**Background**

Children from three years play with dolls 30 to 45 cm tall and need somewhere to keep the clothes. We want a doll wardrobe that works like a real one: a hanging space that shuts, with three hangers, and drawer space below for shoes and small things. It stands on a floor or a low table indoors. It should look like a small piece of furniture, with white fronts and an ornamental outline at top and foot. It is sold assembled.

**Goals**

- Hang clothes 140 to 150 mm across the shoulders and up to 240 mm long, 20 N in all, with no more than 1 mm of sag where they hang.
- Give each drawer at least 130 x 130 x 50 mm inside, for 10 N of contents.
- Every door opens at least 90 degrees. A shut door holds against at least 3 N at its handle.
- An empty drawer draws out two thirds of its length with under 5 N.

**Constraints**

- Volume: 10,000 a year.
- Size, shut and including handles: at most 400 wide, 220 deep and 600 mm high. Mass: at most 5 kg.
- Empty, it stays upright on a 10 degree slope with every door open. Opening a door must not tip it, even with everything else open and every drawer two thirds out.
- An open door survives a child pushing on it while the wardrobe stands free.
- Toy safety rules apply: handles bear a 90 N pull, no gap at a hinged edge ever admits a 5 mm rod, edges are not sharp, screw tips are buried, and coatings are safe for toys.
- Factory cost: at most 20 euros, for a shop price near 60 euros.

## Design

### What a three-year-old does to it

Clothes and shoes are light. The hard cases come from the child: a 90 N pull on a handle, a push on an open door, and tipping.

The push has a natural limit. An empty wardrobe of about 4 kg weighs 40 N, so at a friction of 0.6 it slides under 0.6 x 40 = 24 N. I size an open door for 30 N at its free edge.

### Which way the clothes hang

| Choice | Taken | Rejected, and why |
|---|---|---|
| Clothes | Rail across the width, hangers edge-on to the doors | Hangers facing the doors would allow a depth of about 120 mm, but only the front garment is in reach. The centre of mass also moves some 30 mm forward, and the wardrobe tips at about 12 degrees |
| Doors | Two | One door reaches 333 mm. Its stop takes 30 x 333 / 8.35 = 1,200 N, and the slope limit falls to about 15 degrees |
| Drawers | Two, side by side | One wide drawer needs two knobs, about 85 mm off centre. Half drawn, it jams beyond 84 / (2 x 0.6) = 70 mm |
| Boards | 9 mm | 12 mm adds about 1.1 kg and passes 5 kg. 6 mm leaves 1 mm of wood beside a 4 mm dowel |

A 140 mm hanger sets the depth. Between the shut doors' inner faces and the back there are 160.5 mm, in a carcass 180 deep. The hanging space is 343 high, which leaves about 260 mm from a hanger's tips to the floor.

The rail is a 14 mm beech rod. With 20 N spread over 342 mm it sags 5 x 20 x 342³ / (384 x 12,000 x 1,886) = 0.46 mm. With every hanger pushed to the middle, it sags 20 x 342³ / (48 x 12,000 x 1,886) = 0.74 mm. A 12 mm rod would sag 0.85 mm and 1.4 mm, and the second is a miss. Under clothes left hanging, creep adds about 60%, so even the 14 mm rod ends at 0.74 x 1.6 = 1.2 mm in the middle. It must become 15 mm, which ends at 0.9 mm. The hook's throat is 17 mm, which leaves 3 mm beside the bare rail for a collar, or 2 mm once the rail is 15 mm.

### A narrow gap at the door's heel

The doors are inset. Each turns on two 4 mm pins, carried by bought angle leaves and running in flanged plastic bushes in the floor and top. The axis lies 5 mm from the hinged edge and 7 mm from the side. The door's rounded heel reaches 6.1 mm from the axis, so it passes the side with 0.9 mm to spare. At the stop the heel stands 3.9 mm from the side, so a 5 mm rod never passes between them. In front of the heel, the door's face and the side's front edge still form a wedge that closes at the stop. Part-way the side's rounded edge stands √(8² + 6²) - 5.5 = 4.5 mm from the door's face, which keeps the rod out. Doors 1 mm further back would make that √(8² + 7²) - 5.5 = 5.1 mm and admit it, though they would leave 1 mm more wood in front of the bushes and take 8% off the force at the stop.

The door stops at 110 degrees, when its face meets the side's front edge 8.35 mm from the axis. At 30 N that contact takes 30 x 163 / 8.35 = 590 N, and each pivot (590 - 30) / 2 = 280 N. The plywood round a bush sees 280 / (5.5 x 5.25) = 9.7 MPa. Setting the doors 2.5 mm back leaves 4.3 mm of wood in front of each bush seat.

The lower pin's collar rests on its bush and carries the door. End play is 1 mm.

### Holding shut without tipping

One magnetic catch in the middle serves both doors, which saves a second catch. Rated at 0.5 kg, it needs 4.9 x 157 / 128 = 6.0 N at a knob, or 3.0 N if a door gets only half of it.

Summed over the pieces, the centre of mass lies 52 mm behind the carcass's front edge with the other door open and both drawers two thirds out. The knobs are 305 mm up, so on feet flush with that edge the wardrobe would tip at 40 x 52 / 305 = 6.8 N. With 10 N in each drawer and an empty rail, about 5 N would tip it, less than the full catch needs.

So each side runs out into a foot that stands 19 mm further forward, level with the knobs. With full drawers that adds 60 x 19 / 305 = 3.7 N and makes 8.7 N; empty, the wardrobe tips at 40 x 71 / 305 = 9.3 N. A 1 kg catch, at 12 N, would still tip it.

### Drawers without runners

Wooden boxes slide on the bottom board with 0.75 mm of clearance a side. Metal runners would cost more and take width. The sides are 71 high in a 72 mm space, so the floor above stops a drawn drawer from drooping. Their tails are tapered to find the opening, and they stop against the back.

### Pieces and processes

At 10,000 a year, sheet work on routers, saws and drilling jigs needs no moulds. One board thickness serves the carcass and fronts.

| Pieces | Material | Process, and what it asks |
|---|---|---|
| Sides, top, bottom | 9 mm plywood | Nested and routed, turned over for the other face, ends of sides and bottom jig-drilled, varnished; shallow grooves with round ends |
| Floor, divider | 9 mm plywood | Crosscut from eased strip, drilled, varnished; one section along the strip |
| Crown, plinth | 9 mm plywood | Routed, jig-drilled, varnished; inside corners no tighter than the cutter |
| Back, drawer bases | 3 mm plywood | Sawn and varnished; plain rectangles with play in their grooves |
| Doors, drawer fronts | 9 mm MDF | Routed and sprayed white; rounded edges hold paint. MDF is cheaper than plywood and needs no grain filling |
| Drawer sides and backs | 6 mm plywood | Crosscut from strip, grooved, hard-wax oiled so that they run lightly |
| Rail | Beech | Sawn from rod, varnished |
| Knobs | Beech | Routed from board, tumbled, varnished |
| Hangers | 9 mm plywood | Routed, tumbled, painted; solid wood could split across the hook |

Bought: four hinge leaves, four bushes, the catch with two strikes, 14 dowels and 37 screws.

### Keeping handles on

Each knob has an oblong neck keyed 3 mm into the front, so one screw holds it without letting it turn. The screw enters from behind and grips 19 mm of beech: 90 / (π x 3 x 19) = 0.5 MPa along the thread. On a drawer the pull then passes through two glued rebates, at 90 / (2 x 5 x 71) = 0.13 MPa.

### Closing the box

1. Coat all pieces, with the glue faces masked.
2. Screw the divider between bottom and floor, and press in the lower bushes.
3. Fit the left side, plinth, rail and right side. Dowels locate and screws clamp.
4. Slide the back down its grooves.
5. Fit the upper bushes, catch and crown to the top. Lower the top onto four dowels, which line up the pivots, and screw it down.
6. Screw a knob and a strike to each door. Put the hinge leaves in their bushes, slide each door between them, and drive the screws with the door open.
7. Screw the knobs to the drawer fronts, glue up the drawers, slide them in, and hang the hangers.

### Check against the brief

| Target | Verdict |
|---|---|
| 400 x 220 x 600 mm | Met: 360 x 201 x 543, with knobs and feet |
| 5 kg | Met: about 4 kg |
| Clothes 150 wide, 240 long | Met: 157 mm between the hinge screws' heads and the back, about 260 mm of drop |
| Sag of 1 mm at 20 N | Met at first: 0.74 mm with all hangers together in the middle; 0.46 mm when spread out. Missed in the middle after creep, at 1.2 mm, until the rod is 15 mm |
| Drawer 130 x 130 x 50 inside | Met: 153 x 151 x 62 |
| 10 N in a drawer | To be tested |
| Drawer under 5 N | To be tested: about 5 N two thirds out at a friction of 0.6, on the limit, so it relies on the wax; if that falls short, the bottom and floor must be waxed too |
| Door opens 90 degrees | Met: 110 |
| Door holds 3 N | To be tested: 3.0 N with half the catch, on the limit. If it holds less, the catch must be about 0.6 kg, for 3.6 N from half and 7.2 N whole |
| Opening does not tip it | Met: the full catch needs 6.0 N, against 8.7 N with full drawers and an empty rail, and 9.3 N empty |
| 10 degree slope, doors open | Met: the centre of mass is 78 mm behind the front feet and 233 mm up, so 18 degrees |
| Push on an open door | To be tested at 48 N |
| Handles at 90 N | To be tested |
| No 5 mm rod at the hinge | Met as drawn: 0.9 to 3.9 mm between heel and side, and at most 4.5 mm in the wedge in front. To be gauged on made pieces, with worn bushes: a side eased by only 0.5 mm makes the wedge 4.9 mm. Easing it by 1.5 mm would make 4.1 mm |
| Edges, screw tips | Tips met: they end in wood. Edges to be tested: most are rounded, the top's corners and the drawer fronts' inner edges among them |
| Safe coatings | To be tested |
| Other toy safety rules | To be tested, above all that the catch's magnet can't come loose |
| 20 euros | Not costed: bought parts and work have to be priced before release; served by one catch, MDF fronts, no runners and one thickness for carcass boards and fronts |

Weak spots:

- If the wardrobe is full or held fast, a child can push an open door harder than 30 N. The short hinge screws in MDF are then the first concern; the far one already sees an estimated 104 N at 30 N. Full, the wardrobe weighs 80 N and slides only at 0.6 x 80 = 48 N, so the hinges have to be tested at that, and fixed through the door if the screws give.
- A loaded drawer needs about 8 N to start.
- The drawers have no outward stop and pull right out, and a full one can drop on a child's feet. Each needs a stop, such as a peg let down through the floor ahead of the drawer's back; it isn't in the model yet.

design.py (build123d, millimetres) builds the pieces and their assembly, and ends with product, the parts list, where each made piece names the folder of its shop programs. Its other words: bodies: what moves as one, the first standing still; joins: how the copies of a body hold; joints: a tree, each at 0 in the pose drawn; holds_by: the pair that keeps a setting, or hand, or load; lifts_off: kept on by its weight, or free to be pulled out; stops: copies that meet at the end of a range; order: each copy with the way it comes from, and how far; show: about six seconds of the product at work; comes_out: pulls right out; carries: the load of its use; yearly: how many are made in a year; spec: the ratings, loads, sizes and flows of such a product.

FILE: design.py
"""Doll wardrobe: a plywood carcass with two pivoted doors, two drawers, a rail and three hangers.

Boards are drawn flat, from z = 0 to their thickness. hand is -1 on the left and +1 on the right.
"""
from math import asin, atan2, cos, degrees, hypot, radians, sin, tan

from build123d import *


LEFT, RIGHT = HANDS = (-1, 1)
ABOVE, BELOW, AHEAD, BEHIND, FROM_LEFT, FROM_RIGHT = (0, 0, 1), (0, 0, -1), (0, -1, 0), (0, 1, 0), (-1, 0, 0), (1, 0, 0)

# Carcass
WIDTH = 360
DEPTH = 180
BOARD = 9
SIDE_H = 477
PLINTH_H = 44
DRAWER_ROOM_H = 72
EASE = 1  # radius on the edges that a hand meets
SANDED = 0.5  # radius on the rear edges of crown and plinth
INNER = WIDTH - 2 * BOARD
BOTTOM_TOP = PLINTH_H + BOARD
FLOOR_Z = BOTTOM_TOP + DRAWER_ROOM_H
FLOOR_TOP = FLOOR_Z + BOARD
SHELF_MIDS = (PLINTH_H + BOARD / 2, FLOOR_Z + BOARD / 2)

# A side's outline, with a front foot that stands 19 ahead of the carcass, level with the knobs: y, height, corner radius
SIDE_LINE = [(DEPTH, 0, 0), (DEPTH, SIDE_H, 0), (0, SIDE_H, 0), (0, 34, 20), (-21, 14, 6), (-21, 0, 2)]

# Half outlines, from the outer end to the middle: x, height, corner radius
CROWN_LINE = [(WIDTH / 2, 0, 0), (WIDTH / 2, 13, 20), (154, 28.5, 80), (76, 37, 160), (0, 61.5, 85)]
PLINTH_LINE = [(INNER / 2, PLINTH_H, 0), (INNER / 2, 0, 0), (154, 0, 3), (143, 14, 30), (112, 18, 60), (32, -4.5, 80), (0, 11, 4)]

# Back and drawer bases
SHEET = 3
GROOVE_W = 3.6
GROOVE_DEEP = 4
SHEET_PLAY = 0.5  # at each edge in a groove
BACK_Y = 172
BACK_GROOVE_Y = BACK_Y + SHEET / 2
BACK_Z = BOTTOM_TOP - GROOVE_DEEP + SHEET_PLAY
BACK_W = INNER + 2 * (GROOVE_DEEP - SHEET_PLAY)
BACK_H = SIDE_H + GROOVE_DEEP - SHEET_PLAY - BACK_Z
FLOOR_D = BACK_GROOVE_Y - GROOVE_W / 2

# Countersunk wood screws 3 x 30 and 3 x 25, pan-head wood screws 3 x 8, beech dowels 4 x 20
SCREW_D = 3
JOINT_SCREW_L = 30
KNOB_SCREW_L = 25
PAN_L, PAN_PITCH, PAN_HEAD, PAN_HEAD_H = 8, 1.35, 5.6, 2.2
CLEAR_D = 3.2
SINK_D = 6
PILOT_D = 2
PILOT_DEEP = JOINT_SCREW_L - BOARD + 1
PAN_PILOT_DEEP = 7
DOWEL_D, DOWEL_L, DOWEL_FLUTES, DOWEL_FLUTE_R, DOWEL_CHAMFER = 4, 20, 8, 0.3, 0.5
DOWEL_IN_FACE = 6
DOWEL_IN_EDGE = DOWEL_L - DOWEL_IN_FACE + 1
SHELF_SCREW_YS = (28, 144)
SHELF_DOWEL_Y = BACK_Y / 2
TOP_SCREW_YS = (35, 145)
TOP_DOWEL_YS = (18, 162)  # they locate the top, and so the upper pivots
DIVIDER_SCREW_YS = (41, 127)
PLINTH_DOWEL_ZS = (12, 32)
CROWN_DOWEL_XS = (-130, 130)
CROWN_SCREW_XS = (-60, 0, 60)  # up through the top

# Rail and hangers
RAIL_D = 14
RAIL_Y = 92  # midway between the shut doors and the back
RAIL_Z = 426
SOCKET_D, SOCKET_DEEP = 14.2, 4.5  # the rail is glued in
RAIL_END_PLAY = 1
RAIL_L = INNER + 2 * SOCKET_DEEP - RAIL_END_PLAY
HANGER_SPAN = 140
HANGER_T = 9
HANGER_EASE = 2
HOOK_OUT, HOOK_IN = 22, 9.5
HOOK_END = 15  # degrees above level: a throat of 17 passes the rail with a collar on the shoulder
SHOULDER_DROP, ARCH_DROP, TIP_DROP = 19, 31, 30  # below the hook's centre
TIP_R = 8
NECK_R = 6
THROAT_R = 15
HANGER_XS = (-125, -83, -35)
HANGER_SKEW = 5.5  # degrees, the same for all three

# Pivots: a bought hinge, whose bent leaf carries a 4 mm pin, in a flanged plain bush 4 x 5.5 x 6
BUSH_BORE, BUSH_D, BUSH_L, BUSH_FLANGE, BUSH_FLANGE_T = 4, 5.5, 6, 9.5, 0.75
BUSH_SEAT_D, BUSH_SEAT_DEEP = 5.4, 6  # pressed in; the pin's collar then traps the flange
PIN_D, PIN_L, PIN_CHAMFER = 3.9, 6, 0.5
COLLAR_D, COLLAR_T = 6.5, 0.5
LEAF_W, LEAF_H, LEAF_T = 15, 23, 1.5
LEAF_BEND_R = 1.2
LEAF_CORNER_R = 2
LEAF_SCREW_ZS = (8, 18)
NOTCH_R = 3  # the notch runs out in the cutter's radius

# Doors
SIDE_GAP, MIDDLE_GAP = 2, 1.5
DOOR_SET_BACK = 2.5  # this leaves 4 of plywood in front of the bushes, and keeps a 5 mm rod out of the opening door's wedge
DOOR_EASE, DOOR_CORNER_R = 1.5, 2  # the edge is round enough to lie in the leaf's bend
DOOR_LIFT = 1  # end play between the bushes
DOOR_GAP = BUSH_FLANGE_T + COLLAR_T
DOOR_W = INNER / 2 - SIDE_GAP - MIDDLE_GAP / 2
DOOR_H = SIDE_H - FLOOR_TOP - 2 * DOOR_GAP - DOOR_LIFT
DOOR_Z = FLOOR_TOP + DOOR_GAP + DOOR_H / 2
HEEL = 5  # from the pivot to the hinged edge; up to the stop the gap at the side stays under 4, too narrow for a finger
LEAF_U = LEAF_W / 2 - HEEL  # from the pivot to the leaf's middle
REACH = DOOR_W - HEEL  # from the pivot to the free edge
PIVOT_X, PIVOT_Y = INNER / 2 - SIDE_GAP - HEEL, DOOR_SET_BACK + BOARD / 2
KNOB_INSET, STRIKE_INSET = 35, 6  # from the free edge
DOOR_KNOB = REACH - KNOB_INSET
DOOR_OPEN = {LEFT: 98, RIGHT: 0}  # degrees
# The door stops on the eased front edge of the side
STOP_X, STOP_Y = SIDE_GAP + HEEL + EASE, PIVOT_Y - EASE
DOOR_SWING = 90 + degrees(atan2(STOP_X, STOP_Y) - asin((BOARD / 2 + EASE) / hypot(STOP_X, STOP_Y)))
DOOR_PUSH = 30  # newtons on the open door; the wardrobe slews or tips under less

# Magnetic catch 37 x 13 with two strike plates 36 x 9, which take countersunk screws 2 x 6
CATCH_KG = 0.5  # 3 to 6 N at a knob; 8.7 N tips the wardrobe with the other door open and full drawers drawn
CATCH_L, CATCH_BLOCK, CATCH_H, CATCH_EAR = 37, 25, 10, 1.5
CATCH_W, CATCH_CORNER_R = 13, 2
CATCH_SCREW_X = 15.5  # round holes: the top's pilots place the catch, and a slam cannot shift it
POLE_L, POLE_T, POLE_H, POLE_DROP = 20, 1, 4, 6.5  # both poles lie low enough to meet the strikes
POLE_PROUD, POLE_W, MAGNET_SET_BACK = 0.8, 11, 1.5
STRIKE_L, STRIKE_W, STRIKE_T = 36, 9, 1.2
STRIKE_PITCH = STRIKE_L - STRIKE_W
STRIKE_SCREW_D, STRIKE_SCREW_L = 2, 6
STRIKE_PILOT_D, STRIKE_PILOT_DEEP = 1.4, 5.5
STRIKE_U, STRIKE_V = REACH - STRIKE_INSET, DOOR_H / 2 - EASE - STRIKE_L / 2  # its middle, from the door's pivot
CATCH_Y = DOOR_SET_BACK + BOARD + STRIKE_T
CATCH_MID = (CATCH_W + POLE_PROUD) / 2

# Knobs
KNOB_R, KNOB_H, KNOB_T = 17.5, 17, 9
KNOB_DROP = 8  # from the screw to the flat underside
KNOB_CORNER_R, KNOB_EASE = 2.5, 1.5
KNOB_NECK_W, KNOB_NECK_H = 18, 10  # an oblong neck, keyed in a seat in the door or front
KNOB_SEAT_DEEP, KNOB_SEAT_PLAY = 3, 0.4
KNOB_STAND_OFF = 10
KNOB_NECK_L = KNOB_STAND_OFF + KNOB_SEAT_DEEP
KNOB_PILOT_DEEP = KNOB_SCREW_L - BOARD + KNOB_SEAT_DEEP + 0.5

# Drawers: the sides are glued in the front's rebates, the back in their housings, and the base lies in grooves
DRAWER_PLAY = 0.75
DRAWER_W = (INNER - BOARD) / 2 - 2 * DRAWER_PLAY
DRAWER_X = (INNER + BOARD) / 4
FRONT_H = DRAWER_ROOM_H - 1
WALL, WALL_H = 6, FRONT_H  # the floor above keeps a drawn drawer from drooping
LEAD_IN, LEAD_ANGLE = 2.5, 30  # the sides' tails taper outside, above and below
REBATE_DEEP = 5
HOUSING_W, HOUSING_DEEP = 6.4, 2
BASE_Z, BASE_GROOVE_DEEP = 6, 3
BASE_GROOVE_Z = BASE_Z + GROOVE_W / 2
WALL_Y = BOARD - REBATE_DEEP
WALL_L = BACK_Y - WALL_Y
TAPER_Y = BACK_Y - LEAD_IN / tan(radians(LEAD_ANGLE))
DRAWER_BACK_Y = BACK_Y - 9  # its middle
DRAWER_BACK_L = DRAWER_W - 2 * (WALL - HOUSING_DEEP)
BASE_GRIP = BASE_GROOVE_DEEP - SHEET_PLAY
BASE_W = DRAWER_W - 2 * (WALL - BASE_GRIP)
BASE_L = DRAWER_BACK_Y - WALL / 2 - BOARD + 2 * BASE_GRIP

# Holes in the boards' faces, in each board's own x and y
TOP_SCREWS = [(hand * (WIDTH - BOARD) / 2, y) for hand in HANDS for y in TOP_SCREW_YS]
TOP_DOWELS = [(hand * (WIDTH - BOARD) / 2, y) for hand in HANDS for y in TOP_DOWEL_YS]
CROWN_DOWELS = [(x, BOARD / 2) for x in CROWN_DOWEL_XS]
CROWN_SCREWS = [(x, BOARD / 2) for x in CROWN_SCREW_XS]
CATCH_SCREWS = [(hand * CATCH_SCREW_X, CATCH_Y + CATCH_MID) for hand in HANDS]
PIVOTS = [(hand * PIVOT_X, PIVOT_Y) for hand in HANDS]
DIVIDER_SCREWS = [(0, y) for y in DIVIDER_SCREW_YS]
SIDE_SCREWS = [(y, z) for z in SHELF_MIDS for y in SHELF_SCREW_YS]
SHELF_DOWELS = [(SHELF_DOWEL_Y, z) for z in SHELF_MIDS]
PLINTH_DOWELS = [(BOARD / 2, z) for z in PLINTH_DOWEL_ZS]
LEAF_SCREWS = [(LEAF_U, end * (DOOR_H / 2 - z)) for end in (-1, 1) for z in LEAF_SCREW_ZS]
STRIKE_SCREWS = [(STRIKE_U, STRIKE_V + end * STRIKE_PITCH / 2) for end in (-1, 1)]

# Holes in the boards' edges: mouth, way in, diameter, depth
MID = BOARD / 2
SHELF_EDGE_HOLES = [((hand * INNER / 2, y, MID), (-hand, 0, 0), d, deep) for hand in HANDS
                    for y, d, deep in [*[(y, PILOT_D, PILOT_DEEP) for y in SHELF_SCREW_YS], (SHELF_DOWEL_Y, DOWEL_D, DOWEL_IN_EDGE)]]
SIDE_EDGE_HOLES = {hand: [((-hand * y, SIDE_H, MID), (0, -1, 0), d, deep)
                          for ys, d, deep in ((TOP_DOWEL_YS, DOWEL_D, DOWEL_IN_EDGE), (TOP_SCREW_YS, PILOT_D, PILOT_DEEP)) for y in ys]
                   for hand in HANDS}
DIVIDER_EDGE_HOLES = [((y, end * DRAWER_ROOM_H / 2, MID), (0, -end, 0), PILOT_D, PILOT_DEEP) for end in (-1, 1) for y in DIVIDER_SCREW_YS]
CROWN_EDGE_HOLES = [((x, 0, MID), (0, 1, 0), d, deep)
                    for xs, d, deep in ((CROWN_DOWEL_XS, DOWEL_D, DOWEL_IN_EDGE), (CROWN_SCREW_XS, PILOT_D, PILOT_DEEP)) for x in xs]
PLINTH_EDGE_HOLES = [((hand * INNER / 2, z, MID), (-hand, 0, 0), DOWEL_D, DOWEL_IN_EDGE) for hand in HANDS for z in PLINTH_DOWEL_ZS]

ON_Z = (Align.CENTER, Align.CENTER, Align.MIN)


def handed(sign, points):
    return [(sign * x, y) for x, y in points]


def axis_at(point, way):
    return Plane(point, z_dir=way).location


def on_face(points, z):
    """Places on a board's upper face, or at z = 0 on its lower one."""
    return Locations(*[axis_at((x, y, z), (0, 0, 1 if z else -1)) for x, y in points])


def blind_holes(points, z, d, deep):
    with on_face(points, z):
        Hole(d / 2, deep)


def screw_holes(points, z):
    with on_face(points, z):
        CounterSinkHole(CLEAR_D / 2, SINK_D / 2, counter_sink_angle=90)


def edge_holes(holes):
    for mouth, way, d, deep in holes:
        with Locations(axis_at(mouth, way)):
            Cylinder(d / 2, deep, align=ON_Z, mode=Mode.SUBTRACT)


def groove(start, end, z, deep, width=GROOVE_W):
    """A routed groove with round ends, between two centres."""
    path = Edge.make_line(start, end)
    with BuildSketch(Plane.XY.offset(z), mode=Mode.PRIVATE) as slot:
        SlotArc(path, width)
    extrude(slot.sketch, deep, dir=(0, 0, -1), mode=Mode.SUBTRACT)


def knob_seat(x, y):
    """The groove that takes a knob's neck: its two centres, and its width."""
    half = (KNOB_NECK_W - KNOB_NECK_H) / 2
    return (x - half, y), (x + half, y), KNOB_NECK_H + KNOB_SEAT_PLAY


def knob_fixing(x, y):
    """The seat in a board's outer face, and the screw's hole from its inner one."""
    start, end, width = knob_seat(x, y)
    groove(start, end, KNOB_SEAT_DEEP, KNOB_SEAT_DEEP, width)
    screw_holes([(x, y)], BOARD)


def arrises(part):
    """The edges round both faces of a board."""
    levels = part.edges().group_by(Axis.Z)
    return levels[0] + levels[-1]


def rounded_outline(corners):
    with BuildSketch() as outline:
        with BuildLine():
            Polyline(*[(x, y) for x, y, r in corners], close=True)
        make_face()
        for x, y, r in corners:
            if r:
                fillet(outline.vertices().sort_by_distance((x, y, 0))[0], r)
    return outline.sketch


def symmetric_outline(half):
    return rounded_outline(half + [(-x, y, r) for x, y, r in half[-2::-1]])


def make_side(hand):
    """Inner face up, y upright, front edge at x = 0 with the foot ahead of it."""
    with BuildPart() as side:
        extrude(rounded_outline([(-hand * y, z, r) for y, z, r in SIDE_LINE]), BOARD, dir=(0, 0, 1))
        fillet([e for e in arrises(side) if e.center().Y < SIDE_H - EASE], EASE)
        groove(*handed(-hand, [(BACK_GROOVE_Y, BACK_Z), (BACK_GROOVE_Y, SIDE_H)]), BOARD, GROOVE_DEEP)
        blind_holes(handed(-hand, [(RAIL_Y, RAIL_Z)]), BOARD, SOCKET_D, SOCKET_DEEP)
        blind_holes(handed(-hand, SHELF_DOWELS + PLINTH_DOWELS), BOARD, DOWEL_D, DOWEL_IN_FACE)
        screw_holes(handed(-hand, SIDE_SCREWS), 0)
        edge_holes(SIDE_EDGE_HOLES[hand])
    return side.part


def make_top():
    with BuildPart() as top:
        with Locations((0, DEPTH / 2)):
            Box(WIDTH, DEPTH, BOARD, align=ON_Z)
        fillet(top.edges(), EASE)
        groove((-BACK_W / 2, BACK_GROOVE_Y), (BACK_W / 2, BACK_GROOVE_Y), GROOVE_DEEP, GROOVE_DEEP)
        blind_holes(PIVOTS, 0, BUSH_SEAT_D, BUSH_SEAT_DEEP)
        blind_holes(CATCH_SCREWS, 0, PILOT_D, PAN_PILOT_DEEP)
        blind_holes(TOP_DOWELS, 0, DOWEL_D, DOWEL_IN_FACE)
        blind_holes(CROWN_DOWELS, BOARD, DOWEL_D, DOWEL_IN_FACE)
        screw_holes(TOP_SCREWS, BOARD)
        screw_holes(CROWN_SCREWS, 0)
    return top.part


def make_floor():
    with BuildPart() as floor:
        with Locations((0, FLOOR_D / 2)):
            Box(INNER, FLOOR_D, BOARD, align=ON_Z)
        fillet(floor.edges().filter_by(Axis.X), EASE)
        blind_holes(PIVOTS, BOARD, BUSH_SEAT_D, BUSH_SEAT_DEEP)
        screw_holes(DIVIDER_SCREWS, BOARD)
        edge_holes(SHELF_EDGE_HOLES)
    return floor.part


def make_bottom():
    with BuildPart() as bottom:
        with Locations((0, DEPTH / 2)):
            Box(INNER, DEPTH, BOARD, align=ON_Z)
        fillet(bottom.edges().filter_by(Axis.X), EASE)
        groove((-INNER / 2, BACK_GROOVE_Y), (INNER / 2, BACK_GROOVE_Y), BOARD, GROOVE_DEEP)
        screw_holes(DIVIDER_SCREWS, 0)
        edge_holes(SHELF_EDGE_HOLES)
    return bottom.part


def make_divider():
    with BuildPart() as divider:
        with Locations((FLOOR_D / 2, 0)):
            Box(FLOOR_D, DRAWER_ROOM_H, BOARD, align=ON_Z)
        fillet(divider.edges().filter_by(Axis.Y), EASE)
        edge_holes(DIVIDER_EDGE_HOLES)
    return divider.part


def make_back():
    with BuildPart() as back:
        Box(BACK_W, BACK_H, SHEET, align=ON_Z)
    return back.part


def make_crown():
    with BuildPart() as crown:
        extrude(symmetric_outline(CROWN_LINE), BOARD, dir=(0, 0, 1))
        for face, r in ((0, EASE), (-1, SANDED)):
            fillet([e for e in crown.edges().group_by(Axis.Z)[face] if e.center().Y > 0.1], r)
        edge_holes(CROWN_EDGE_HOLES)
    return crown.part


def make_plinth():
    with BuildPart() as plinth:
        extrude(symmetric_outline(PLINTH_LINE), BOARD, dir=(0, 0, 1))
        for face, r in ((0, EASE), (-1, SANDED)):
            fillet([e for e in plinth.edges().group_by(Axis.Z)[face] if e.center().Y < PLINTH_H / 2 - EASE], r)
        edge_holes(PLINTH_EDGE_HOLES)
    return plinth.part


def make_rail():
    with BuildPart() as rail:
        Cylinder(RAIL_D / 2, RAIL_L)
    return rail.part


def hanger_outline():
    """About the hook's centre; the hook opens toward +x."""
    tip = Vector(HANGER_SPAN / 2 - TIP_R, -TIP_DROP)
    band = (HOOK_OUT - HOOK_IN) / 2
    end = Vector(1, 0).rotate(Axis.Z, HOOK_END)
    with BuildSketch() as arms:
        with BuildLine():
            rim = []
            for drop, r in ((SHOULDER_DROP, TIP_R), (ARCH_DROP, -TIP_R)):  # shoulder and arch, both tangent to the round tips
                rise = TIP_DROP - drop
                radius = (tip.X**2 + rise**2 - r**2) / (2 * (rise - r))
                touch = tip + (tip - Vector(0, -drop - radius)).normalized() * r
                ThreePointArc((-touch.X, touch.Y), (0, -drop), touch)
                rim.append(touch)
            for sign in HANDS:
                ThreePointArc(*handed(sign, [(rim[0].X, rim[0].Y), (HANGER_SPAN / 2, tip.Y), (rim[1].X, rim[1].Y)]))
        make_face()
    with BuildSketch() as hanger:
        with BuildLine():
            outer = CenterArc((0, 0), HOOK_OUT, HOOK_END, 270 - degrees(asin(HOOK_IN / HOOK_OUT)) - HOOK_END)
            inner = CenterArc((0, 0), HOOK_IN, HOOK_END, 180 - HOOK_END)
            ThreePointArc(outer @ 0, end * (HOOK_IN + band) + end.rotate(Axis.Z, -90) * band, inner @ 0)
            Line(inner @ 1, outer @ 1)
        make_face()
        add(arms.sketch)
        fillet(hanger.vertices().sort_by_distance((-HOOK_IN, -SHOULDER_DROP, 0))[0], THROAT_R)
        fillet(hanger.vertices().sort_by_distance((-HOOK_IN - band, -SHOULDER_DROP, 0))[0], NECK_R)
    return hanger.sketch


def make_hanger():
    with BuildPart() as hanger:
        extrude(hanger_outline(), HANGER_T, dir=(0, 0, 1))
        fillet(arrises(hanger), HANGER_EASE)
    return hanger.part


def door_outline(hand):
    """About the pivot axis at half height, with a notch for a hinge leaf in each end."""
    with BuildSketch() as door:
        with Locations((hand * (DOOR_W / 2 - HEEL), 0)):
            Rectangle(DOOR_W, DOOR_H)
        fillet([corner for corner in door.vertices() if hand * corner.X > 0], DOOR_CORNER_R)
        with Locations((hand * LEAF_U, 0)), GridLocations(0, DOOR_H + 2 * (LEAF_W - LEAF_T), 1, 2):
            RectangleRounded(LEAF_W + 2 * NOTCH_R, 2 * LEAF_W, NOTCH_R, mode=Mode.SUBTRACT)
    return door.sketch


def make_door(hand):
    """Inner face up."""
    with BuildPart() as door:
        extrude(door_outline(hand), BOARD)
        fillet(arrises(door), DOOR_EASE)
        blind_holes(handed(hand, LEAF_SCREWS), BOARD, PILOT_D, PAN_PILOT_DEEP)
        blind_holes(handed(hand, STRIKE_SCREWS), BOARD, STRIKE_PILOT_D, STRIKE_PILOT_DEEP)
        knob_fixing(hand * DOOR_KNOB, 0)
    return door.part


def knob_outline():
    with BuildSketch() as knob:
        with Locations((0, KNOB_H - KNOB_DROP - KNOB_R)):
            Circle(KNOB_R)
        split(bisect_by=Plane.XZ.offset(KNOB_DROP), keep=Keep.BOTTOM)
        fillet(knob.vertices().group_by(Axis.Y)[0], KNOB_CORNER_R)
    return knob.sketch

def make_knob():
    """Face down, neck up."""
    with BuildPart() as knob:
        extrude(knob_outline(), KNOB_T, dir=(0, 0, 1))
        fillet(arrises(knob), KNOB_EASE)
        with BuildSketch(Plane.XY.offset(KNOB_T)):
            SlotOverall(KNOB_NECK_W, KNOB_NECK_H)
        extrude(amount=KNOB_NECK_L)
        blind_holes([(0, 0)], KNOB_T + KNOB_NECK_L, PILOT_D, KNOB_PILOT_DEEP)
    return knob.part


def make_drawer_front():
    """Inner face up."""
    with BuildPart() as front:
        with Locations((0, FRONT_H / 2)):
            Box(DRAWER_W, FRONT_H, BOARD, align=ON_Z)
        fillet(front.edges().group_by(Axis.Z)[0], EASE)
        with Locations(*[(hand * (DRAWER_W - WALL) / 2, FRONT_H / 2, BOARD - REBATE_DEEP) for hand in HANDS]):
            Box(WALL, FRONT_H, REBATE_DEEP, align=ON_Z, mode=Mode.SUBTRACT)
        fillet(front.edges().group_by(Axis.Z)[-1].filter_by(Axis.X), EASE)
        groove((-DRAWER_W / 2, BASE_GROOVE_Z), (DRAWER_W / 2, BASE_GROOVE_Z), BOARD, BASE_GROOVE_DEEP)
        knob_fixing(0, FRONT_H / 2)
    return front.part

def make_drawer_side(hand):
    """Inner face up; x = 0 at the face of the drawer's front."""
    with BuildPart() as side:
        with Locations((-hand * (WALL_Y + WALL_L / 2), WALL_H / 2)):
            Box(WALL_L, WALL_H, WALL, align=ON_Z)
        fillet(side.edges().filter_by(Axis.X), EASE)
        for y, outward in ((0, Vector(0, 0, -1)), (0, Vector(0, -1, 0)), (WALL_H, Vector(0, 1, 0))):
            taper = Plane((-hand * TAPER_Y, y, 0), z_dir=outward + Vector(-hand * tan(radians(LEAD_ANGLE)), 0, 0))
            split(bisect_by=taper, keep=Keep.BOTTOM)
        groove(*handed(-hand, [(WALL_Y, BASE_GROOVE_Z), (DRAWER_BACK_Y, BASE_GROOVE_Z)]), WALL, BASE_GROOVE_DEEP)
        groove(*handed(-hand, [(DRAWER_BACK_Y, 0), (DRAWER_BACK_Y, WALL_H)]), WALL, HOUSING_DEEP, HOUSING_W)
    return side.part


def make_drawer_back():
    with BuildPart() as back:
        with Locations((0, WALL_H / 2)):
            Box(DRAWER_BACK_L, WALL_H, WALL, align=ON_Z)
        fillet(back.edges().filter_by(Axis.X), EASE)
        groove((-DRAWER_BACK_L / 2, BASE_GROOVE_Z), (DRAWER_BACK_L / 2, BASE_GROOVE_Z), WALL, BASE_GROOVE_DEEP)
    return back.part


def make_drawer_base():
    with BuildPart() as base:
        Box(BASE_W, BASE_L, SHEET, align=ON_Z)
    return base.part


def make_hinge_leaf(hand):
    """The foot lies on z = 0 and the leg rises behind the door. Only the pin's place is handed; each door takes one of each hand."""
    with BuildPart() as leaf:
        with BuildSketch(Plane.YZ) as section:
            with Locations((-MID, 0)):
                Rectangle(BOARD + LEAF_T, LEAF_H, align=Align.MIN)
            with Locations((-MID, LEAF_T)):
                Rectangle(BOARD, LEAF_H, align=Align.MIN, mode=Mode.SUBTRACT)
            fillet(section.vertices().sort_by_distance((MID, LEAF_T, 0))[0], LEAF_BEND_R)
            fillet(section.vertices().sort_by_distance((MID + LEAF_T, 0, 0))[0], LEAF_BEND_R + LEAF_T)
        extrude(amount=LEAF_W / 2, both=True)
        fillet(leaf.edges().filter_by(Axis.Z).group_by(Axis.Y)[0], LEAF_CORNER_R)
        with BuildSketch(Plane.XZ):
            SlotOverall(2 * LEAF_H, LEAF_W, rotation=90)
            with Locations(*[(0, z) for z in LEAF_SCREW_ZS]):
                Circle(CLEAR_D / 2, mode=Mode.SUBTRACT)
        extrude(amount=BOARD, both=True, mode=Mode.INTERSECT)
        with Locations((-hand * LEAF_U, 0, -COLLAR_T)):
            Cylinder(COLLAR_D / 2, COLLAR_T, align=ON_Z)
            with Locations((0, 0, -PIN_L)):
                Cylinder(PIN_D / 2, PIN_L, align=ON_Z)
        chamfer(leaf.edges().group_by(Axis.Z)[0], PIN_CHAMFER)
    return leaf.part


def make_bush():
    with BuildPart() as bush:
        with Locations((0, 0, BUSH_FLANGE_T - BUSH_L)):
            Cylinder(BUSH_D / 2, BUSH_L, align=ON_Z)
        Cylinder(BUSH_FLANGE / 2, BUSH_FLANGE_T, align=ON_Z)
        Hole(BUSH_BORE / 2)
    return bush.part


def make_catch_housing():
    """Seated on z = 0, with the poles' ends at y = 0."""
    with BuildPart() as housing:
        with Locations((0, CATCH_MID)):
            Box(CATCH_L, CATCH_W - POLE_PROUD, CATCH_EAR, align=ON_Z)
            fillet(housing.edges().filter_by(Axis.Z), CATCH_CORNER_R)
            Box(CATCH_BLOCK, CATCH_W - POLE_PROUD, CATCH_H, align=ON_Z)
        fillet(housing.edges().filter_by(Axis.Y).group_by(Axis.Z)[-1], EASE)
        with Locations(*[(hand * CATCH_SCREW_X, CATCH_MID) for hand in HANDS]):
            Hole(CLEAR_D / 2)
        with Locations((0, POLE_W / 2, POLE_DROP)):
            Box(POLE_L, POLE_W, POLE_H, mode=Mode.SUBTRACT)
    return housing.part


def make_catch_magnet():
    """A ferrite wafer that lies back between two steel poles."""
    with BuildPart() as magnet:
        with Locations((0, POLE_W / 2, POLE_DROP)):
            Box(POLE_L, POLE_W, POLE_H)
        with Locations((0, 0, POLE_DROP)):
            Box(POLE_L, 2 * MAGNET_SET_BACK, POLE_H - 2 * POLE_T, mode=Mode.SUBTRACT)
    return magnet.part


def make_strike():
    with BuildPart() as strike:
        with BuildSketch():
            SlotOverall(STRIKE_L, STRIKE_W, rotation=90)
        extrude(amount=STRIKE_T)
        with on_face([(0, end * STRIKE_PITCH / 2) for end in (-1, 1)], STRIKE_T):
            CounterSinkHole(0.55 * STRIKE_SCREW_D, STRIKE_SCREW_D, counter_sink_angle=90)
    return strike.part


def make_dowel():
    """z = 0 is the joint; the short end goes into a board's face."""
    with BuildPart() as dowel:
        with Locations((0, 0, -DOWEL_IN_FACE)):
            Cylinder(DOWEL_D / 2, DOWEL_L, align=ON_Z)
        chamfer(dowel.edges().filter_by(GeomType.CIRCLE), DOWEL_CHAMFER)
        with PolarLocations(DOWEL_D / 2, DOWEL_FLUTES, start_angle=180 / DOWEL_FLUTES):
            Hole(DOWEL_FLUTE_R)
    return dowel.part


def cross_recess(d, z):
    with Locations((0, 0, z)), PolarLocations(0, 2, angular_range=180):
        Box(d, d / 4, d / 2, mode=Mode.SUBTRACT)


def make_wood_screw(d, length):
    with BuildPart() as screw:
        with BuildSketch(Plane.XZ):
            Polygon((0, 0), (0, -length), (0.1, -length), (d / 2, 1.2 * d - length), (d / 2, -d / 2), (d, 0), align=None)
        revolve(axis=Axis.Z)
        cross_recess(d, 0)
    return screw.part


def make_pan_screw():
    with BuildPart() as screw:
        with BuildSketch(Plane.XZ) as half:
            Polygon((0, PAN_HEAD_H), (0, -PAN_L), (0.3, -PAN_L), (SCREW_D / 2, 0.8 * SCREW_D - PAN_L), (SCREW_D / 2, 0),
                    (PAN_HEAD / 2, 0), (PAN_HEAD / 2, PAN_HEAD_H), align=None)
            fillet(half.vertices().sort_by_distance((PAN_HEAD / 2, PAN_HEAD_H, 0))[0], PAN_HEAD_H / 2)
        revolve(axis=Axis.Z)
        cross_recess(SCREW_D, PAN_HEAD_H)
    return screw.part


def facing(point, way):
    """An upright board: its z along way, its y up."""
    return Plane(point, x_dir=Vector(0, 0, 1).cross(Vector(way)), z_dir=way).location


def door_at(hand):
    swing = Location((hand * PIVOT_X, PIVOT_Y, DOOR_Z), (0, 0, hand * DOOR_OPEN[hand]))
    return swing * facing((0, -MID, 0), (0, 1, 0))


def pivot_at(hand, leaf_hand):
    end = hand * leaf_hand
    return door_at(hand) * Plane((0, end * DOOR_H / 2, MID), x_dir=(end, 0, 0), z_dir=(0, -end, 0)).location


def drawer_front_at(hand):
    return facing((hand * DRAWER_X, 0, BOTTOM_TOP), (0, 1, 0))


def hanger_at(x, hanger):
    """The hook rests on the rail, with the centre of mass plumb beneath it."""
    mass = hanger.center()
    hook = Location((x, RAIL_Y, RAIL_Z + RAIL_D / 2 - HOOK_IN), (0, 0, -HANGER_SKEW))
    return hook * facing((-HANGER_T / 2, 0, 0), (1, 0, 0)) * Rot(0, 0, degrees(atan2(-mass.X, -mass.Y)))


if __name__ == "__main__":
    hanger, knob = make_hanger(), make_knob()
    leaves = {side: make_hinge_leaf(side) for side in HANDS}
    bush, strike, dowel, pan_screw = make_bush(), make_strike(), make_dowel(), make_pan_screw()
    joint_screw, knob_screw = make_wood_screw(SCREW_D, JOINT_SCREW_L), make_wood_screw(SCREW_D, KNOB_SCREW_L)
    strike_screw = make_wood_screw(STRIKE_SCREW_D, STRIKE_SCREW_L)
    front, drawer_back, base = make_drawer_front(), make_drawer_back(), make_drawer_base()
    walls = {side: make_drawer_side(side) for side in HANDS}
    wall_at = lambda hand, side: facing((hand * DRAWER_X + side * DRAWER_W / 2, 0, BOTTOM_TOP), (-side, 0, 0))
    catch_at = Location((0, CATCH_Y, SIDE_H), (0, 180, 0))
    knob_seats = [door_at(hand) * Pos(hand * DOOR_KNOB, 0) for hand in HANDS] + [drawer_front_at(hand) * Pos(0, FRONT_H / 2) for hand in HANDS]
    assembly = Compound(children=[
        facing((-WIDTH / 2, 0, 0), (1, 0, 0)) * make_side(LEFT),  # Left side-1
        facing((WIDTH / 2, 0, 0), (-1, 0, 0)) * make_side(RIGHT),  # Right side-1
        Pos(0, 0, SIDE_H) * make_top(),  # Top-1
        Pos(0, 0, FLOOR_Z) * make_floor(),  # Floor-1
        Pos(0, 0, PLINTH_H) * make_bottom(),  # Bottom-1
        facing((-MID, 0, BOTTOM_TOP + DRAWER_ROOM_H / 2), (1, 0, 0)) * make_divider(),  # Divider-1
        facing((0, BACK_Y, BACK_Z + BACK_H / 2), (0, 1, 0)) * make_back(),  # Back-1
        facing((0, 0, SIDE_H + BOARD), (0, 1, 0)) * make_crown(),  # Crown-1
        facing((0, 0, 0), (0, 1, 0)) * make_plinth(),  # Plinth-1
        axis_at((0, RAIL_Y, RAIL_Z), (1, 0, 0)) * make_rail(),  # Rail-1
        hanger_at(HANGER_XS[0], hanger) * hanger,  # Orange hanger-1
        hanger_at(HANGER_XS[1], hanger) * hanger,  # Blue hanger-1
        hanger_at(HANGER_XS[2], hanger) * hanger,  # Yellow hanger-1
        door_at(LEFT) * make_door(LEFT),  # Left door-1
        door_at(RIGHT) * make_door(RIGHT),  # Right door-1
        *[pivot_at(hand, LEFT) * Pos(-LEAF_U, 0) * leaves[LEFT] for hand in HANDS],  # Left hinge leaf
        *[pivot_at(hand, RIGHT) * Pos(LEAF_U, 0) * leaves[RIGHT] for hand in HANDS],  # Right hinge leaf
        *[axis_at((x, y, z), (0, 0, up)) * bush for z, up in ((FLOOR_TOP, 1), (SIDE_H, -1)) for x, y in PIVOTS],  # Bush
        *[door_at(hand) * Pos(hand * x, y, BOARD + LEAF_T) * pan_screw for hand in HANDS for x, y in LEAF_SCREWS],  # Hinge screw
        catch_at * make_catch_housing(),  # Catch housing-1
        catch_at * make_catch_magnet(),  # Catch magnet-1
        *[axis_at((x, y, SIDE_H - CATCH_EAR), (0, 0, -1)) * pan_screw for x, y in CATCH_SCREWS],  # Catch screw
        *[door_at(hand) * Pos(hand * STRIKE_U, STRIKE_V, BOARD) * strike for hand in HANDS],  # Strike plate
        *[door_at(hand) * Pos(hand * x, y, BOARD + STRIKE_T) * strike_screw for hand in HANDS for x, y in STRIKE_SCREWS],  # Strike screw
        *[seat * Pos(0, 0, -KNOB_T - KNOB_STAND_OFF) * knob for seat in knob_seats],  # Knob
        *[seat * Pos(0, 0, BOARD) * knob_screw for seat in knob_seats],  # Knob screw
        *[drawer_front_at(hand) * front for hand in HANDS],  # Drawer front
        *[wall_at(hand, LEFT) * walls[LEFT] for hand in HANDS],  # Left drawer side
        *[wall_at(hand, RIGHT) * walls[RIGHT] for hand in HANDS],  # Right drawer side
        *[facing((hand * DRAWER_X, DRAWER_BACK_Y + WALL / 2, BOTTOM_TOP), (0, -1, 0)) * drawer_back for hand in HANDS],  # Drawer back
        *[Pos(hand * DRAWER_X, BOARD - BASE_GRIP + BASE_L / 2, BOTTOM_TOP + BASE_Z) * base for hand in HANDS],  # Drawer base
        *[axis_at((hand * WIDTH / 2, y, z), (hand, 0, 0)) * joint_screw for hand in HANDS for y, z in SIDE_SCREWS],  # Side screw
        *[Pos(x, y, SIDE_H + BOARD) * joint_screw for x, y in TOP_SCREWS],  # Top screw
        *[axis_at((x, y, SIDE_H), BELOW) * joint_screw for x, y in CROWN_SCREWS],  # Crown screw
        *[axis_at((x, y, z), (0, 0, up)) * joint_screw for z, up in ((FLOOR_TOP, 1), (PLINTH_H, -1)) for x, y in DIVIDER_SCREWS],  # Divider screw
        *[axis_at((hand * INNER / 2, y, z), (-hand, 0, 0)) * dowel for hand in HANDS for y, z in SHELF_DOWELS],  # Shelf dowel
        *[axis_at((hand * INNER / 2, y, z), (-hand, 0, 0)) * dowel for hand in HANDS for y, z in PLINTH_DOWELS],  # Plinth dowel
        *[axis_at((x, y, SIDE_H), BELOW) * dowel for x, y in TOP_DOWELS],  # Top dowel
        *[Pos(x, y, SIDE_H + BOARD) * dowel for x, y in CROWN_DOWELS],  # Crown dowel
    ])


def copies(name, *numbers):
    return [f"{name}-{n}" for n in numbers]


def put(names, way, travel=40):
    return {"put": names, "from": list(way), "travel": travel}


def made(name, material="plywood", finish="plywood", folder=None):
    return {name: {"folder": folder or name.lower().replace(" ", "_"), "material": material, "finish": finish}}


def door_steps(n, hand, body, door):
    """The hinges go into their bushes, the door slides between their feet, and they are screwed to it last, with the door swung open or, if it is shut, through the other opening."""
    angle = radians(hand * DOOR_OPEN[hand])
    inside, outside = (-sin(angle), cos(angle), 0), (sin(angle), -cos(angle), 0)
    edgewise = (-hand * cos(angle), -hand * sin(angle), 0)
    lower, upper = [f"Left hinge leaf-{n}", f"Right hinge leaf-{n}"][::hand]
    through_other_opening = [[0, 40, 0], [-hand * (PIVOT_X + INNER / 4), 0, 0], [0, -DEPTH, 0]]
    screws = copies("Hinge screw", *range(4 * n - 3, 4 * n + 1))
    return [{"group": body, "steps": [{"put": [door]}, put([f"Strike plate-{n}"], inside), put([f"Knob-{n}"], outside),
                                      put(copies("Strike screw", 2 * n - 1, 2 * n) + [f"Knob screw-{n}"], inside)]},
            put([lower], ABOVE), put([upper], BELOW), put([f"@{body}"], edgewise if DOOR_OPEN[hand] else outside),
            put(screws, inside) if DOOR_OPEN[hand] else {"put": screws, "path": through_other_opening}]


def door_copies(n, door):
    return [door, f"Strike plate-{n}", f"Knob-{n}", f"Knob screw-{n}", f"Left hinge leaf-{n}", f"Right hinge leaf-{n}",
            *copies("Strike screw", 2 * n - 1, 2 * n), *copies("Hinge screw", *range(4 * n - 3, 4 * n + 1))]


def drawer_steps(n):
    return [{"put": [f"Drawer front-{n}"]}, put([f"Knob-{n + 2}"], AHEAD), put([f"Knob screw-{n + 2}"], BEHIND),
            put([f"Drawer base-{n}"], BEHIND), put([f"Drawer back-{n}"], BEHIND),
            put([f"Left drawer side-{n}"], FROM_LEFT), put([f"Right drawer side-{n}"], FROM_RIGHT)]


DOORS = [(1, LEFT, "left door", "Left door-1", "Left side-1"), (2, RIGHT, "right door", "Right door-1", "Right side-1")]
DRAWERS = [(1, "left drawer"), (2, "right drawer")]
HANGERS = ["Orange hanger-1", "Blue hanger-1", "Yellow hanger-1"]
CATCH = f"magnetic catch {CATCH_L} x {CATCH_W} for two doors, {CATCH_KG} kg"
# A skewed hanger slides until its tip meets a side, or its face the next hanger
SKEW = radians(HANGER_SKEW)
HANGER_LEAN = 2  # hung plumb, the back tip reaches this much further out and the front tip this much less
HANGER_ENDS = [hand * (INNER / 2 - (HANGER_SPAN / 2 + hand * HANGER_LEAN - HANGER_EASE) * sin(SKEW)
                       - (HANGER_T / 2 - HANGER_EASE) * cos(SKEW) - HANGER_EASE) for hand in HANDS]
HANGER_FROM = HANGER_ENDS[:1] + [x + HANGER_T / cos(SKEW) for x in HANGER_XS[:-1]]
HANGER_TO = [x - HANGER_T / cos(SKEW) for x in HANGER_XS[1:]] + HANGER_ENDS[1:]

product = {
    "name": "Doll wardrobe",
    "yearly": 10000,
    "pieces": {
        **made("Left side"), **made("Right side"), **made("Top"), **made("Floor"), **made("Bottom"), **made("Divider"),
        **made("Back"), **made("Crown"), **made("Plinth"), **made("Rail", "beech", "beech"), **made("Knob", "beech", "beech"),
        **made("Orange hanger", finish="#d9722e paint", folder="hanger"),
        **made("Blue hanger", finish="#9dbcb8 paint", folder="hanger"),
        **made("Yellow hanger", finish="#e6b93f paint", folder="hanger"),
        **made("Left door", "MDF", "white paint"), **made("Right door", "MDF", "white paint"), **made("Drawer front", "MDF", "white paint"),
        **made("Left drawer side"), **made("Right drawer side"), **made("Drawer back"), **made("Drawer base"),
        **{f"{side} hinge leaf": {"bought": f"pivot hinge for inset doors {BOARD} thick, {side.lower()}, angle leaf {LEAF_H} x {LEAF_W} with 4 mm pin",
                                  "material": "mild steel", "finish": "zinc steel", "grams": 5.7} for side in ("Left", "Right")},
        "Bush": {"bought": "flanged plain bush 4 x 5.5 x 6, flange 9.5, plastic", "material": "filled pa6 with solid lubricant",
                 "finish": "dark grey plastic", "grams": 0.15},
        "Catch housing": {"bought": CATCH, "material": "abs", "finish": "white plastic", "grams": 2.3},
        "Catch magnet": {"bought": CATCH, "material": "ferrite magnet between mild steel poles", "finish": "zinc steel", "grams": 6},
        "Strike plate": {"bought": "steel strike plate 36 x 9 for a magnetic catch", "material": "mild steel", "finish": "zinc steel", "grams": 2.7},
        **{name: {"bought": f"pan-head wood screw {SCREW_D} x {PAN_L}", "material": "mild steel", "finish": "zinc steel", "grams": 0.7,
                  "threads": [{"male": True, "d": SCREW_D, "pitch": -PAN_PITCH, "from": [0, 0, 0], "to": [0, 0, -PAN_L]}]}
           for name in ("Hinge screw", "Catch screw")},
        **{name: {"bought": f"WOOD {SCREW_D}x{JOINT_SCREW_L}"} for name in ("Side screw", "Top screw", "Crown screw", "Divider screw")},
        "Knob screw": {"bought": f"WOOD {SCREW_D}x{KNOB_SCREW_L}"},
        "Strike screw": {"bought": f"WOOD {STRIKE_SCREW_D}x{STRIKE_SCREW_L}"},
        **{name: {"bought": f"wood dowel {DOWEL_D} x {DOWEL_L}, beech, fluted", "material": "beech", "finish": "beech", "grams": 0.17}
           for name in ("Shelf dowel", "Plinth dowel", "Top dowel", "Crown dowel")},
    },
    "bodies": {
        "carcass": ["Left side-1"],
        **{body: door_copies(n, door) for n, hand, body, door, side in DOORS},
        **{body: [step["put"][0] for step in drawer_steps(n)] for n, body in DRAWERS},
        **{name[:-2].lower(): [name] for name in HANGERS},
    },
    "joins": [
        *[[f"Bush-{n}", board, "press"] for n, board in enumerate(2 * ["Floor-1"] + 2 * ["Top-1"], 1)],
        *[[f"Shelf dowel-{n}", board, "glue"] for n, board in enumerate(2 * ["Bottom-1", "Floor-1"], 1)],
        *[[name, "Plinth-1", "glue"] for name in copies("Plinth dowel", 1, 2, 3, 4)],
        *[[f"Top dowel-{n}", board, "glue"] for n, board in enumerate(2 * ["Left side-1"] + 2 * ["Right side-1"], 1)],
        ["Rail-1", "Left side-1", "glue"], ["Rail-1", "Right side-1", "glue"],
        *[[name, board, "glue"] for name in copies("Crown dowel", 1, 2) for board in ("Top-1", "Crown-1")],
        *[[f"{side} drawer side-{n}", f"Drawer {end}-{n}", "glue"] for n in (1, 2) for side in ("Left", "Right") for end in ("front", "back")],
    ],

    "joints": [
        # The catch holds a door only when it is shut; open, it stays where it is left on its upright axis
        *[{"name": body, "type": "hinge", "on": "carcass", "moves": body, "at": [hand * PIVOT_X, PIVOT_Y, DOOR_Z], "axis": [0, 0, hand],
           "range": [-DOOR_OPEN[hand], DOOR_SWING - DOOR_OPEN[hand]], "holds_by": [f"Strike plate-{n}", "Catch magnet-1"]}
          for n, hand, body, door, side in DOORS],
        *[{"name": body, "type": "slide", "on": "carcass", "moves": body, "at": [hand * DRAWER_X, 0, BOTTOM_TOP], "axis": list(AHEAD),
           "range": [0, BACK_Y], "comes_out": True} for (n, body), hand in zip(DRAWERS, HANDS)],
        # A hanger also swings and twists on the rail, and goes further when its neighbours are pushed along
        *[{"name": name[:-2].lower(), "type": "slide", "on": "carcass", "moves": name[:-2].lower(), "at": [x, RAIL_Y, RAIL_Z], "axis": [1, 0, 0],
           "range": [low - x, high - x], "lifts_off": True} for name, x, low, high in zip(HANGERS, HANGER_XS, HANGER_FROM, HANGER_TO)],
    ],
    "stops": [
        *[{"joint": body, "at": -DOOR_OPEN[hand], "between": [f"Strike plate-{n}", "Catch magnet-1"]} for n, hand, body, door, side in DOORS],
        *[{"joint": body, "at": DOOR_SWING - DOOR_OPEN[hand], "between": [door, side]} for n, hand, body, door, side in DOORS],
        *[{"joint": body, "at": 0, "between": [f"{side} drawer side-{n}", "Back-1"]} for n, body in DRAWERS for side in ("Left", "Right")],
        *[{"joint": name[:-2].lower(), "at": end - x, "between": [name, other]}
          for ends, others in ((HANGER_FROM, ["Left side-1"] + HANGERS[:-1]), (HANGER_TO, HANGERS[1:] + ["Right side-1"]))
          for name, x, end, other in zip(HANGERS, HANGER_XS, ends, others)],
    ],

    "order": [
        {"put": ["Bottom-1"]},
        put(["Divider-1"], ABOVE), put(copies("Divider screw", 3, 4), BELOW),
        put(["Floor-1"], ABOVE), put(copies("Divider screw", 1, 2) + copies("Bush", 1, 2), ABOVE),
        put(copies("Shelf dowel", 1, 2), FROM_LEFT), put(copies("Shelf dowel", 3, 4), FROM_RIGHT),
        put(["Left side-1"], FROM_LEFT), put(copies("Side screw", 1, 2, 3, 4), FROM_LEFT),
        {"group": "plinth", "steps": [{"put": ["Plinth-1"]}, put(copies("Plinth dowel", 1, 2), FROM_LEFT), put(copies("Plinth dowel", 3, 4), FROM_RIGHT)]},
        put(["@plinth"], FROM_RIGHT, WIDTH), put(["Rail-1"], FROM_RIGHT, WIDTH),
        put(["Right side-1"], FROM_RIGHT), put(copies("Side screw", 5, 6, 7, 8), FROM_RIGHT),
        put(["Back-1"], ABOVE, SIDE_H), put(copies("Top dowel", 1, 2, 3, 4), ABOVE),
        {"group": "top", "steps": [
            {"put": ["Top-1"]}, put(copies("Bush", 3, 4), BELOW), put(["Catch housing-1", "Catch magnet-1"], BELOW),
            put(copies("Catch screw", 1, 2), BELOW), put(copies("Crown dowel", 1, 2), ABOVE), put(["Crown-1"], ABOVE),
            put(copies("Crown screw", 1, 2, 3), BELOW)]},
        put(["@top"], ABOVE), put(copies("Top screw", 1, 2, 3, 4), ABOVE, 100),
        *[step for n, hand, body, door, side in DOORS[::-1] for step in door_steps(n, hand, body, door)],
        *[step for n, body in DRAWERS for step in ({"group": body, "steps": drawer_steps(n)}, put([f"@{body}"], AHEAD, 200))],
        *[{"put": [name], "path": [[0, -1, 8], [0, -7, 3.5], [0, -WIDTH, 0]]} for name in HANGERS],
    ],
    "show": [
        {"move": {"right door": 100}, "seconds": 1.2},
        {"move": {"yellow hanger": 130, "left drawer": 100}, "seconds": 1.2},
        {"move": {"right drawer": 100, "left drawer": 0, "yellow hanger": 0}, "seconds": 1.2},
        {"move": {"right drawer": 0, "right door": 0, "left door": -DOOR_OPEN[LEFT]}, "seconds": 1.4},
        {"move": {"left door": 0}, "seconds": 1},
    ],
    "carries": [{"on": ["Rail-1"], "newtons": 20}, *[{"on": [f"Drawer base-{n}"], "newtons": 10} for n, body in DRAWERS]],
    "spec": {"size": [None, None, 545], "grams": 4000,
             "loads": [*[{"on": f"Knob-{n}", "newtons": 90, "way": list(AHEAD)} for n in (2, 3)],
                       *[{"joint": body, "newtons": DOOR_PUSH} for n, hand, body, door, side in DOORS]]},
}
